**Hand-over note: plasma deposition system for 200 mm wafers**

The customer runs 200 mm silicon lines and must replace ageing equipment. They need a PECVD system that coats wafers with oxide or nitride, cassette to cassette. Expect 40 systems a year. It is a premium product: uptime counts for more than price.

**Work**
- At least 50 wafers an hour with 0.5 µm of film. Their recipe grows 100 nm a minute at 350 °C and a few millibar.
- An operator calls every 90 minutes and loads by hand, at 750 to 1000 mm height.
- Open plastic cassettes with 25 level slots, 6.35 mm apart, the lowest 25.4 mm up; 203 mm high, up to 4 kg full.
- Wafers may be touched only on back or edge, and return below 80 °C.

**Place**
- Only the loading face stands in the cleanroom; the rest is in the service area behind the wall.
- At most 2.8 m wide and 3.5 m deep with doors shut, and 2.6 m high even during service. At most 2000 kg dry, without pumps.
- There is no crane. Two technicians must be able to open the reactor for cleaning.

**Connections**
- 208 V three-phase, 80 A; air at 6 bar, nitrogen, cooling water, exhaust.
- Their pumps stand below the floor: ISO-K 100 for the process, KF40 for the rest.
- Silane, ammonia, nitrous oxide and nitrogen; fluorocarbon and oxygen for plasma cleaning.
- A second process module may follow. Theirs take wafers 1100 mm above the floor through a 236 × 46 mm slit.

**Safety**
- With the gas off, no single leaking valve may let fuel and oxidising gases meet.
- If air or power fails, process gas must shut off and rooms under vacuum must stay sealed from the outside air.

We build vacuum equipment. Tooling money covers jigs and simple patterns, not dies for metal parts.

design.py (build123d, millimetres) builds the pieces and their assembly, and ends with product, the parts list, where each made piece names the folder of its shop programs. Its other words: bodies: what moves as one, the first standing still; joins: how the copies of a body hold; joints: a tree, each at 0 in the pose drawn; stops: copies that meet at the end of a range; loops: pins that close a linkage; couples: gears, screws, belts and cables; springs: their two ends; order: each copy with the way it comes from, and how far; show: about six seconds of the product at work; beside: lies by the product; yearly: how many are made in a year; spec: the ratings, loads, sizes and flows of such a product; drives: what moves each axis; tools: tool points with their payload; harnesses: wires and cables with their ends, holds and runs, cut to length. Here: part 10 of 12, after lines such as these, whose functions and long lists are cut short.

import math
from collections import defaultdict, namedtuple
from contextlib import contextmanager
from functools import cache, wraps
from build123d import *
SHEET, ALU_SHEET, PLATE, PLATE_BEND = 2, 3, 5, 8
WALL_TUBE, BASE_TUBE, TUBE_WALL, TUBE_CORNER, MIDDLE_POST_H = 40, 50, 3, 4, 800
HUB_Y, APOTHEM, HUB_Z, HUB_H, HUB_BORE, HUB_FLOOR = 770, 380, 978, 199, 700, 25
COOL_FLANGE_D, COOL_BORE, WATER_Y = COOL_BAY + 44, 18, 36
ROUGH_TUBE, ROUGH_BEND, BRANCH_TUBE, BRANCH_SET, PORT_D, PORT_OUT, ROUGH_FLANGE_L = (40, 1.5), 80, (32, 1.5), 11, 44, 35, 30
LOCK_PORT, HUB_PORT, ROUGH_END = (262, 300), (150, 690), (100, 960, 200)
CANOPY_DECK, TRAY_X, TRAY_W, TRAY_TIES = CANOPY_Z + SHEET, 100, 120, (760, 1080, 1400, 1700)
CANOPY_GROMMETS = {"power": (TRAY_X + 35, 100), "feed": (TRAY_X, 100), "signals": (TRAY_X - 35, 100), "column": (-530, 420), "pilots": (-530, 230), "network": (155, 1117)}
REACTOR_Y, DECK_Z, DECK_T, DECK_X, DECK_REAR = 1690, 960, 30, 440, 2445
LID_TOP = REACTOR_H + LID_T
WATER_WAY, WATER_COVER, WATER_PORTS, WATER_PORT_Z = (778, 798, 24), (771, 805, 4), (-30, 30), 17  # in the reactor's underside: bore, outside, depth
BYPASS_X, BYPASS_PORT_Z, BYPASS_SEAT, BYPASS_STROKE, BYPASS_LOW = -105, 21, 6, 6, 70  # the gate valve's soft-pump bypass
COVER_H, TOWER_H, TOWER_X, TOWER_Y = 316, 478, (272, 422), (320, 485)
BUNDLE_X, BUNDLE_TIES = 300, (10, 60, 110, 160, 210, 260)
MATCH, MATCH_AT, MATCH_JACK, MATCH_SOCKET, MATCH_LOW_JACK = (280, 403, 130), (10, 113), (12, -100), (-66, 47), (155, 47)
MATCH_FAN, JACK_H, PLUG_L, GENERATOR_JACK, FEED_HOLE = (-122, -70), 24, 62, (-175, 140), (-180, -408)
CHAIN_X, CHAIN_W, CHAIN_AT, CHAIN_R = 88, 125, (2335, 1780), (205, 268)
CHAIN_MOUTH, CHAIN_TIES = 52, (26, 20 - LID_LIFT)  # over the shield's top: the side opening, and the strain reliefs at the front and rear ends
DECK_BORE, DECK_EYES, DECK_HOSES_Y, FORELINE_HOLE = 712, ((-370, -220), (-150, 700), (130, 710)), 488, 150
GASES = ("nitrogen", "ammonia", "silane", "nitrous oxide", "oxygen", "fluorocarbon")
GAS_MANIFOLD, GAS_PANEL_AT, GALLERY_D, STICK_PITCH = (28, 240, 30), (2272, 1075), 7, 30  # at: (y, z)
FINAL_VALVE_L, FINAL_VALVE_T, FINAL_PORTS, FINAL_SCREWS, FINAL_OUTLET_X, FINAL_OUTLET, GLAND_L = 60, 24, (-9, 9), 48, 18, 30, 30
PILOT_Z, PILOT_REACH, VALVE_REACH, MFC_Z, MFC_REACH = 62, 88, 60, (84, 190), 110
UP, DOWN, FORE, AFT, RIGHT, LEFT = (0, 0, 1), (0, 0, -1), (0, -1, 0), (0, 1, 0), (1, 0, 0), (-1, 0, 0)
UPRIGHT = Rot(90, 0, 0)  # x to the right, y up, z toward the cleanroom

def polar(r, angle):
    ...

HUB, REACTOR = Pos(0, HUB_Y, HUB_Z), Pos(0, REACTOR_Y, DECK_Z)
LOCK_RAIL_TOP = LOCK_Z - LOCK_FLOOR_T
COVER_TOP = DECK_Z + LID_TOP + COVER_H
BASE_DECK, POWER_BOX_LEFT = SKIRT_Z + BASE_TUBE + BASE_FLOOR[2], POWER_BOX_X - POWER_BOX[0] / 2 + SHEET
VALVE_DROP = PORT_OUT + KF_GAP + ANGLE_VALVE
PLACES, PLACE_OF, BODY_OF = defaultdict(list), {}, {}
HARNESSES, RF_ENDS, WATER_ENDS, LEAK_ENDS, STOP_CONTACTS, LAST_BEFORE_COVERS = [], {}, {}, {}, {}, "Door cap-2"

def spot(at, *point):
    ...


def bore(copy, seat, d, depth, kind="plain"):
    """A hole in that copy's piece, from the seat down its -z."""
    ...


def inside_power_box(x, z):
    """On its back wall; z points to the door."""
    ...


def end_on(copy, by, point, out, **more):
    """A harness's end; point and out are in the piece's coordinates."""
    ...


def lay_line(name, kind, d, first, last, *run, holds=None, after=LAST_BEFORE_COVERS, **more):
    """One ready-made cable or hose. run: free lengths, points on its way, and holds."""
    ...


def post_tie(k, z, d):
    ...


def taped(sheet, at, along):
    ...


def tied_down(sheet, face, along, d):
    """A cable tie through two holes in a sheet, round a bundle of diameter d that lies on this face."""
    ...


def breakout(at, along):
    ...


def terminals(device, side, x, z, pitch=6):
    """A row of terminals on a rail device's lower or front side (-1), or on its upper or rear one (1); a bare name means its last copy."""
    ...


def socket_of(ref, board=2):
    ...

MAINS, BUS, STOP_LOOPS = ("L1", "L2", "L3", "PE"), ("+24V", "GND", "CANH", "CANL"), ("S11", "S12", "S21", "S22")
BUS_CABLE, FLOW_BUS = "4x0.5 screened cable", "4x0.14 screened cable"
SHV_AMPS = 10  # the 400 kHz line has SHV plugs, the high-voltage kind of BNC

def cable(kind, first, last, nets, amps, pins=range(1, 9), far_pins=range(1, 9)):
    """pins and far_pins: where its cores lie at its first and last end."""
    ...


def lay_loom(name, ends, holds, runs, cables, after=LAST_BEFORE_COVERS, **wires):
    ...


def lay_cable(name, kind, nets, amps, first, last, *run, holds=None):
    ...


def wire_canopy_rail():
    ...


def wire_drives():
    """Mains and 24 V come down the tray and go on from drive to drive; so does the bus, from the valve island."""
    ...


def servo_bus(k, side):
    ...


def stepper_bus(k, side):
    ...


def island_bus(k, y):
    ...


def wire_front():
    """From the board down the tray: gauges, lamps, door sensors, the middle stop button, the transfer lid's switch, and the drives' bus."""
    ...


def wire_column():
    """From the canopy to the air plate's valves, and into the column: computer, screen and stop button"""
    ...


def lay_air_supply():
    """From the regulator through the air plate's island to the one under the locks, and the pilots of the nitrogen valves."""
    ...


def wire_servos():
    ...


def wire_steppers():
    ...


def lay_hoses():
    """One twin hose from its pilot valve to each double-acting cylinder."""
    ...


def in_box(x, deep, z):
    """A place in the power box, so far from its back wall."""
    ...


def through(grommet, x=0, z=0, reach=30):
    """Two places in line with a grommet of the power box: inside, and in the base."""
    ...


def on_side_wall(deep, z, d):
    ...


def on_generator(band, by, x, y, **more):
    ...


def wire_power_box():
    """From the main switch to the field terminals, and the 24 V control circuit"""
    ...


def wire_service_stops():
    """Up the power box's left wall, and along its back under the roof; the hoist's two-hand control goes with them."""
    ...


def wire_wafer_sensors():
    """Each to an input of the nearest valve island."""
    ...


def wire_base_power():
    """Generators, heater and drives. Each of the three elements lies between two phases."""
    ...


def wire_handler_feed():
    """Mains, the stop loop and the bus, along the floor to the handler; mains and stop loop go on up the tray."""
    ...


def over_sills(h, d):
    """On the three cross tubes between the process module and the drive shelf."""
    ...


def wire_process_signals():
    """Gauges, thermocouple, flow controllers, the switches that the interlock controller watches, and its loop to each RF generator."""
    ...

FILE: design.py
def wire_handler_guards():
    """The atmosphere switch and the cooling station's leak sensor, each to an input of the valve island under the locks."""
    tie = lambda y, angle: {"tie": "Roughing branch-1", "at": spot(Pos(ROUGH_END[0], y, LOCK_RAIL_TOP - VALVE_DROP) * UPRIGHT, *polar(BRANCH_TUBE[0] / 2 + 2.5, angle), 0), "along": list(FORE)}
    switch = end_on("Lock gauge-1", "M8 3", (0, 0, 72), UP, keyed="numbered sleeve")
    for name, source, valve, run, holds in (("Atmosphere", switch, 4, (450, "rear", 310, "front", 545), {"rear": tie(890, 225), "front": tie(590, 225)}),
                                            ("Leak", LEAK_ENDS["cooling station"], 6, (445, [-145, 610, 770], [-60, 615, 660], "tie", 540, [50, 430, 520]), {"tie": tie(500, 180)})):
        lay_cable(name + " sensor", "3x0.14 cable", ("+24V", "GND", name + " seen"), 0.05, source,
                  end_on("Valve island-1", "M8 3", (-30, 11 * (valve - 4.5), 56), UP, keyed="numbered sleeve"), *run, holds=holds)


def wire_process_bus():
    generator = lambda band, x: on_generator(band, "M12 4", x, 100, keyed="pins in, sockets out")
    for k, link in enumerate(((socket_of("J3", 1), island_bus(2, 30), 1125, in_box(-55, 110, 380), in_box(-135, 100, 475), *through("signals", 10, -12), [-170, 2080, 440], [-170, 2010, 200]),
                              (island_bus(2, -30), generator("High", -150), 490, [-170, 1935, 200], [-155, 1910, 430]),
                              (generator("High", -110), generator("Low", -150), 585, [-120, 1900, 450], [-140, 2230, 450]),
                              (generator("Low", -110), servo_bus(3, 1), 570, [-60, 2220, 440], [220, 2160, 420]), (servo_bus(3, -1), stepper_bus(3, 1), 465, [400, 2130, 400], [390, 1940, 340])), 1):
        lay_cable(f"Process bus link {k}", BUS_CABLE, BUS, 0.6, *link)


def wire_lid():
    """400 kHz, the cover switch and the swing lock's switch, through the drag chain and along the shield's top."""
    top, d, (x, z) = REACTOR * Pos(0, 0, LID_TOP + COVER_H), 10.5, (-220, 1450)
    leg = lambda u, v, high, along: {"tie": "Drag chain-1", "at": [CHAIN_X + u, CHAIN_AT[0] + v, COVER_TOP + high], "along": list(along)}
    ties = {f"tie {k}": {"tie": "Shield top-1", "at": spot(top, BUNDLE_X, y, d / 2 + 0.5), "along": list(FORE)} for k, y in enumerate(BUNDLE_TIES[::-1], 1)}
    bow = [[CHAIN_X, CHAIN_AT[0] + u, CHAIN_AT[1] + v] for u, v in (polar(sum(CHAIN_R) / 2, angle) for angle in range(0, 181, 30))]
    row = [word for name in ties for word in (name, BUNDLE_TIES[1] - BUNDLE_TIES[0])][:-1]
    lay_loom("Lid", {"interlock": terminals("Interlock controller", 1, 30, 20), "generator": on_generator("Low", "BNC", -200, 100, amps=SHV_AMPS),
                     "network": end_on("Matching network-1", "BNC", (MATCH_LOW_JACK[0], -MATCH[0] / 2 - 12, MATCH_LOW_JACK[1]), FORE, amps=SHV_AMPS),
                     "switch": end_on("Cover switch-1", "M8 4", (0, 0, -PLATE - 8), DOWN), "home": end_on("Plunger body-1", "lead", (0, -7, 18), FORE, fitted_in_place=True)},
             {"low": on_side_wall(80, 640, d), "middle": on_side_wall(80, 930, d), "high": tied_down("Power box-1", inside_power_box(POWER_BOX_LEFT + 30, 1240), UP, d),
              "loop": tied_down("Power box-1", inside_power_box(x, z), RIGHT, d), **ties,
              "rear leg": leg(0, sum(CHAIN_R) / 2, CHAIN_TIES[1], UP), "front leg": leg(CHAIN_W / 2 + 24, 19 - CHAIN_R[1], CHAIN_TIES[0], RIGHT)},
             [["interlock", 385, in_box(-310, 75, 385), "low"], ["generator", 660, [-195, 2330, 470], *through("signals", -10, -12)[::-1], in_box(-250, 80, 490), in_box(-400, 80, 530), "low"],
              {"via": ["low", 290, "middle", 325, "high", 325, "loop", 560, in_box(-70, 70, 1330), in_box(20, 110, 1200), "rear leg", 1535, *bow, spot(top, CHAIN_X - 20, 402, 80), "front leg"], "cover": "braid"},
              {"via": ["front leg", 445, spot(top, 240, 396, 70), spot(top, 215, 360, 160), spot(top, 215, 315, 110), spot(top, 280, 305, 25), *row], "cover": "braid"},
              ["front leg", 235, spot(top, 228, 430, 36), spot(top, 226, 500, 30), "home"], [row[-1], 230, spot(top, 320, -70, 50), spot(top, 360, -55, 85), "switch"], [row[-1], 500, spot(top, 260, -60, 20), spot(top, 215, 20, 40), spot(top, 225, 220, 60), "network"]],
             [{"kind": "coax", "d": 5, "from": "generator", "to": "network", "amps": 6}, cable("4x0.25 flex cable", "interlock", "switch", ("T1", "COVER1", "T2", "COVER2"), 0.05),
              cable("2x0.14 flex cable", "interlock", "home", ("T1", "HOME"), 0.05, (5, 6))])


def lay_process_air():
    """From island to island, and to the valves that springs shut: the foreline's gate and bypass, the six sticks and the final valve."""
    port = lambda k, point, out: end_on(f"Valve island-{k}", "fitting", point, out)
    lay_line("Process air", "PU hose 8x6", 8, port(2, (0, -70, 11), FORE), port(1, (0, -70, 11), FORE), 285, "floor", 460, "base", 195, "rear tie", 300, "front tie", 560, [-190, 400, 105],
             holds={"floor": tied_down("Base floor-1", Pos(-325, 1620, BASE_DECK), FORE, 8), **over_sills(-1, 8)})
    for name, x, point, out, run in (("Isolation gate", 0, (-31.5, 230, 0), LEFT, (875, [-300, 2040, 450], [-230, 2170, 740])), ("Soft pump", 20, (BYPASS_X, 0, -BYPASS_LOW), DOWN, (615, [-260, 1995, 420]))):
        lay_line(name + " air", "PU hose 6x4", 6, port(2, (x, 11 * (8 - 4.5), 56), UP), end_on("Isolation valve body-1", "fitting", point, out), *run)
    hole, ends, runs, hoses = PLACE_OF["Large grommet-1"], {}, [], []
    pilots = [(gas, f"Gas stick-{k}", PILOT_REACH, 0, PILOT_Z) for k, gas in enumerate(GASES, 1)] + [(bank, "Final valve-1", VALVE_REACH - FINAL_OUTLET_X, y, GAS_MANIFOLD[2] / 2) for bank, y in (("fuels", 9), ("oxidisers", -9))]
    outlets = [(0, valve) for valve in (1, 3, 5, 6, 7, 9)] + [(-20, valve) for valve in (5, 6)]
    for (name, copy, reach, y, z), (x, valve), length in zip(pilots, outlets, (200, 190, 185, 210, 225, 250, 130, 140)):
        ends.update({name + " pilot": port(2, (x, 11 * (valve - 4.5), 56), UP), name: end_on(copy, "fitting", (reach, y, z), RIGHT)})
        runs += [[name + " pilot", 165, "island"], ["gas box", length, spot(PLACE_OF[copy], min(reach + 40, MFC_REACH + 8), y, z - 25), name]]
        hoses.append({"kind": "PU hose 4x2.5", "d": 4, "from": name + " pilot", "to": name})
    lay_loom("Gas pilots", ends, {"island": breakout(spot(PLACE_OF["Valve island-2"], -40, 10, 200), UP), "gas box": breakout(spot(hole, 0, -10, 60), UP)},
             [*runs, {"via": ["island", 810, spot(hole, 0, -10, -120), "gas box"], "cover": "spiral"}], hoses, "@gas panel")


def lay_water():
    """One circuit through both generators; one through the reactor's wall, the spindle's seal and the cooling station."""
    generator = lambda band, x: on_generator(band, "fitting", x, 100)
    dive = lambda k: [spot(REACTOR, WATER_PORTS[k], DECK_HOSES_Y + y, z) for y, z in ((-10, 5), (5, -45))]
    seal = lambda h: end_on("Feedthrough housing-1", "fitting", (38 * h, 0, -85), (h, 0, 0))
    station = lambda h: end_on("Cooling flange-1", "fitting", (127 * h, WATER_Y, -13), (h, 0, 0))
    under = lambda x, y, along: taped("Transfer chamber-1", (x, y, HUB_Z - 4.5), along)
    below = lambda tube, x, y, along: taped(tube, (x, y, DECK_Z - DECK_T - BASE_TUBE - 4.5), along)
    for name, *lay in (("Generator supply", WATER_ENDS["generator supply"], generator("Low", 170), 295), ("Generator link", generator("Low", 210), generator("High", 170), 630, [200, 2220, 440], [180, 1910, 440]),
                       ("Generator return", generator("High", 210), WATER_ENDS["generator return"], 700, [225, 1930, 500]),
                       ("Reactor supply", WATER_ENDS["wall in"], WATER_ENDS["chamber supply"], 555, *dive(1), [120, 2260, 840], [200, 2400, 740]),
                       ("Spindle supply", WATER_ENDS["wall out"], seal(-1), 735, *dive(0), [-100, 2130, 850], [-130, 1780, 800])):
        lay_line(name + " water", "blue PU hose 8x6", 8, *lay)
    lay_line("Cooling station water", "blue PU hose 8x6", 8, seal(1), station(1), 540, [110, 1640, 783], [75, 1400, 830], "base", 430, [135, 1130, 870], "chamber", 465, [215, 620, 920], [170, 490, 920],
             holds={"base": below("Base front tube-2", 118, 1235, FORE), "chamber": under(215, 850, FORE)})
    lay_line("Chamber return water", "blue PU hose 8x6", 8, station(-1), WATER_ENDS["chamber return"], 380, [-165, 490, 920], [-40, 570, 925], "across", 395, [220, 650, 950], "chamber", 440, [150, 1130, 870], "base",
             535, [200, 1380, 855], [380, 1560, 865], "front", 300, "rear", 605, [340, 2130, 690], [294, 2280, 595],
             holds={"across": under(60, 615, RIGHT), "chamber": under(235, 850, AFT), "base": below("Base front tube-2", 132, 1235, AFT),
                    "front": below("Base side tube-3", 400, 1650, AFT), "rear": below("Base side tube-3", 400, 1950, AFT)})


# Supplies: 208 V three-phase, 80 A, from the fab to the power box, and from there 10 A to the canopy's terminal row; air at 6 bar and nitrogen to the air plate.
# Canopy, 208 V behind the breaker: the 24 V, 20 A supply, and through the contactor servo drives 1 and 2 (doors, elevators, robot). A hybrid cable carries phases, brake and encoder.
# Canopy, 24 V behind the fuse unit: through a second contactor stepper drives 1 and 2 (arms, swivels; 6 A), computer (6 A), screen (2 A), safety relay (1 A), and the board (3 A).
# The board feeds and reads door sensors, gauges and lamps, and gives 24 V and CAN to drives, valve islands and the matching network with its fan.
# Power box, 208 V behind the main contactor: both RF generators, servo drive 3 (spindle, hoist), and through the cut-out's contactor and the solid-state relay the 9 kW heater.
# Power box, 24 V: stepper drive 3 (throttle), both controllers, and the second board, which reads the reactor's gauges and sets flows, RF and temperature over CAN.
# The interlock controller drops the main contactor at a stop button, at an open cabinet, with the lid's swing not locked at home, without exhaust,
# without flow in either water circuit, and with water in a drip tray. An open door or panel of the process base acts as a stop button does.
# It frees the hoist's drive only while both buttons of the two-hand control are held; the screen only chooses up or down.
# The transfer chamber's vent valve shuts when the atmosphere switch closes. The foreline's gate opens only once its bypass has brought the reactor under 10 mbar.
# It opens both RF generators' loops unless lid, shield and vacuum are sound.
# The robot moves only under vacuum, and reaches out only when the end switches of gates, pins and spindle lift allow; an arm only when those of its door and shuttle do.
# Steppers find their zero by their switches. Sensors see the cassette in each lock, and the wafer on the blade.
# Water, 3 l/min in each circuit: the generators' 3.3 kW warm theirs by 15 K, the reactor's 4 kW the other by 19 K.
# Air: island 1 works lock gates, roughing valves, door pulls, shuttles and cooling pins; 2 the reactor's gates, bypass, pins, spindle lift and gas valves; 3 the vent and purge valves.
# Each of the four stop buttons, and the transfer lid, opens both channels of the safety relay. It drops both contactors and the dump valve: all axes stop,
# springs shut the gas, roughing and foreline valves, and a shut slit valve stays locked.
def build_harnesses():
    for lay in (wire_canopy_rail, wire_drives, wire_servos, wire_steppers, wire_front, wire_column, lay_air_supply, lay_hoses,
                wire_wafer_sensors, wire_power_box, wire_service_stops, wire_base_power, wire_handler_feed, wire_process_signals, wire_handler_guards,
                wire_process_bus, wire_lid, lay_process_air, lay_water):
        lay()
    hole, (x, y) = REACTOR * Pos(*FEED_HOLE), CANOPY_GROMMETS["network"]
    bore("Deck-1", hole, 24, DECK_T)
    # Both lines to the matching network bow wide, with the slack that the lid's lift and swing take
    lay_line("RF feed", "coax", 12, RF_ENDS["generator"], RF_ENDS["network"], 1480, spot(hole, 0, 0, -600), spot(hole, 0, 0, -100), spot(hole, 0, 0, 20), [-195, 1175, 1200], "low", 161, "high",
             1535, [-195, 1168, 1820], [-150, 1200, 1950], [170, 1380, 1770], [380, 1590, 1710], [270, 1750, 1800], [130, 1810, 1865],
             holds={"low": post_tie(2, 1495, 12), "high": post_tie(2, 1655, 12)}, amps=8)
    lay_cable("Network control", "4x0.75 screened flex cable", BUS, 1.5, socket_of("J4"),
              end_on("Matching network-1", "M12 4", (MATCH_SOCKET[0], -MATCH[0] / 2 - 12, MATCH_SOCKET[1]), FORE, exit=list(FORE)),
              780, [-80, 320, 2030], [-110, 500, 2000], "floor", 735, [80, 1060, 1900], [x, y, 1840], [x, y, 1780], "post",
              1500, [195, 1165, 1500], [185, 1240, 1450], [150, 1330, 1590], [-60, 1400, 1580], [-60, 1540, 1580], [190, 1600, 1585],
              holds={"floor": tied_down("Canopy floor-1", Pos(-90, 780, CANOPY_DECK), AFT, 8), "post": post_tie(1, 1615, 8)})
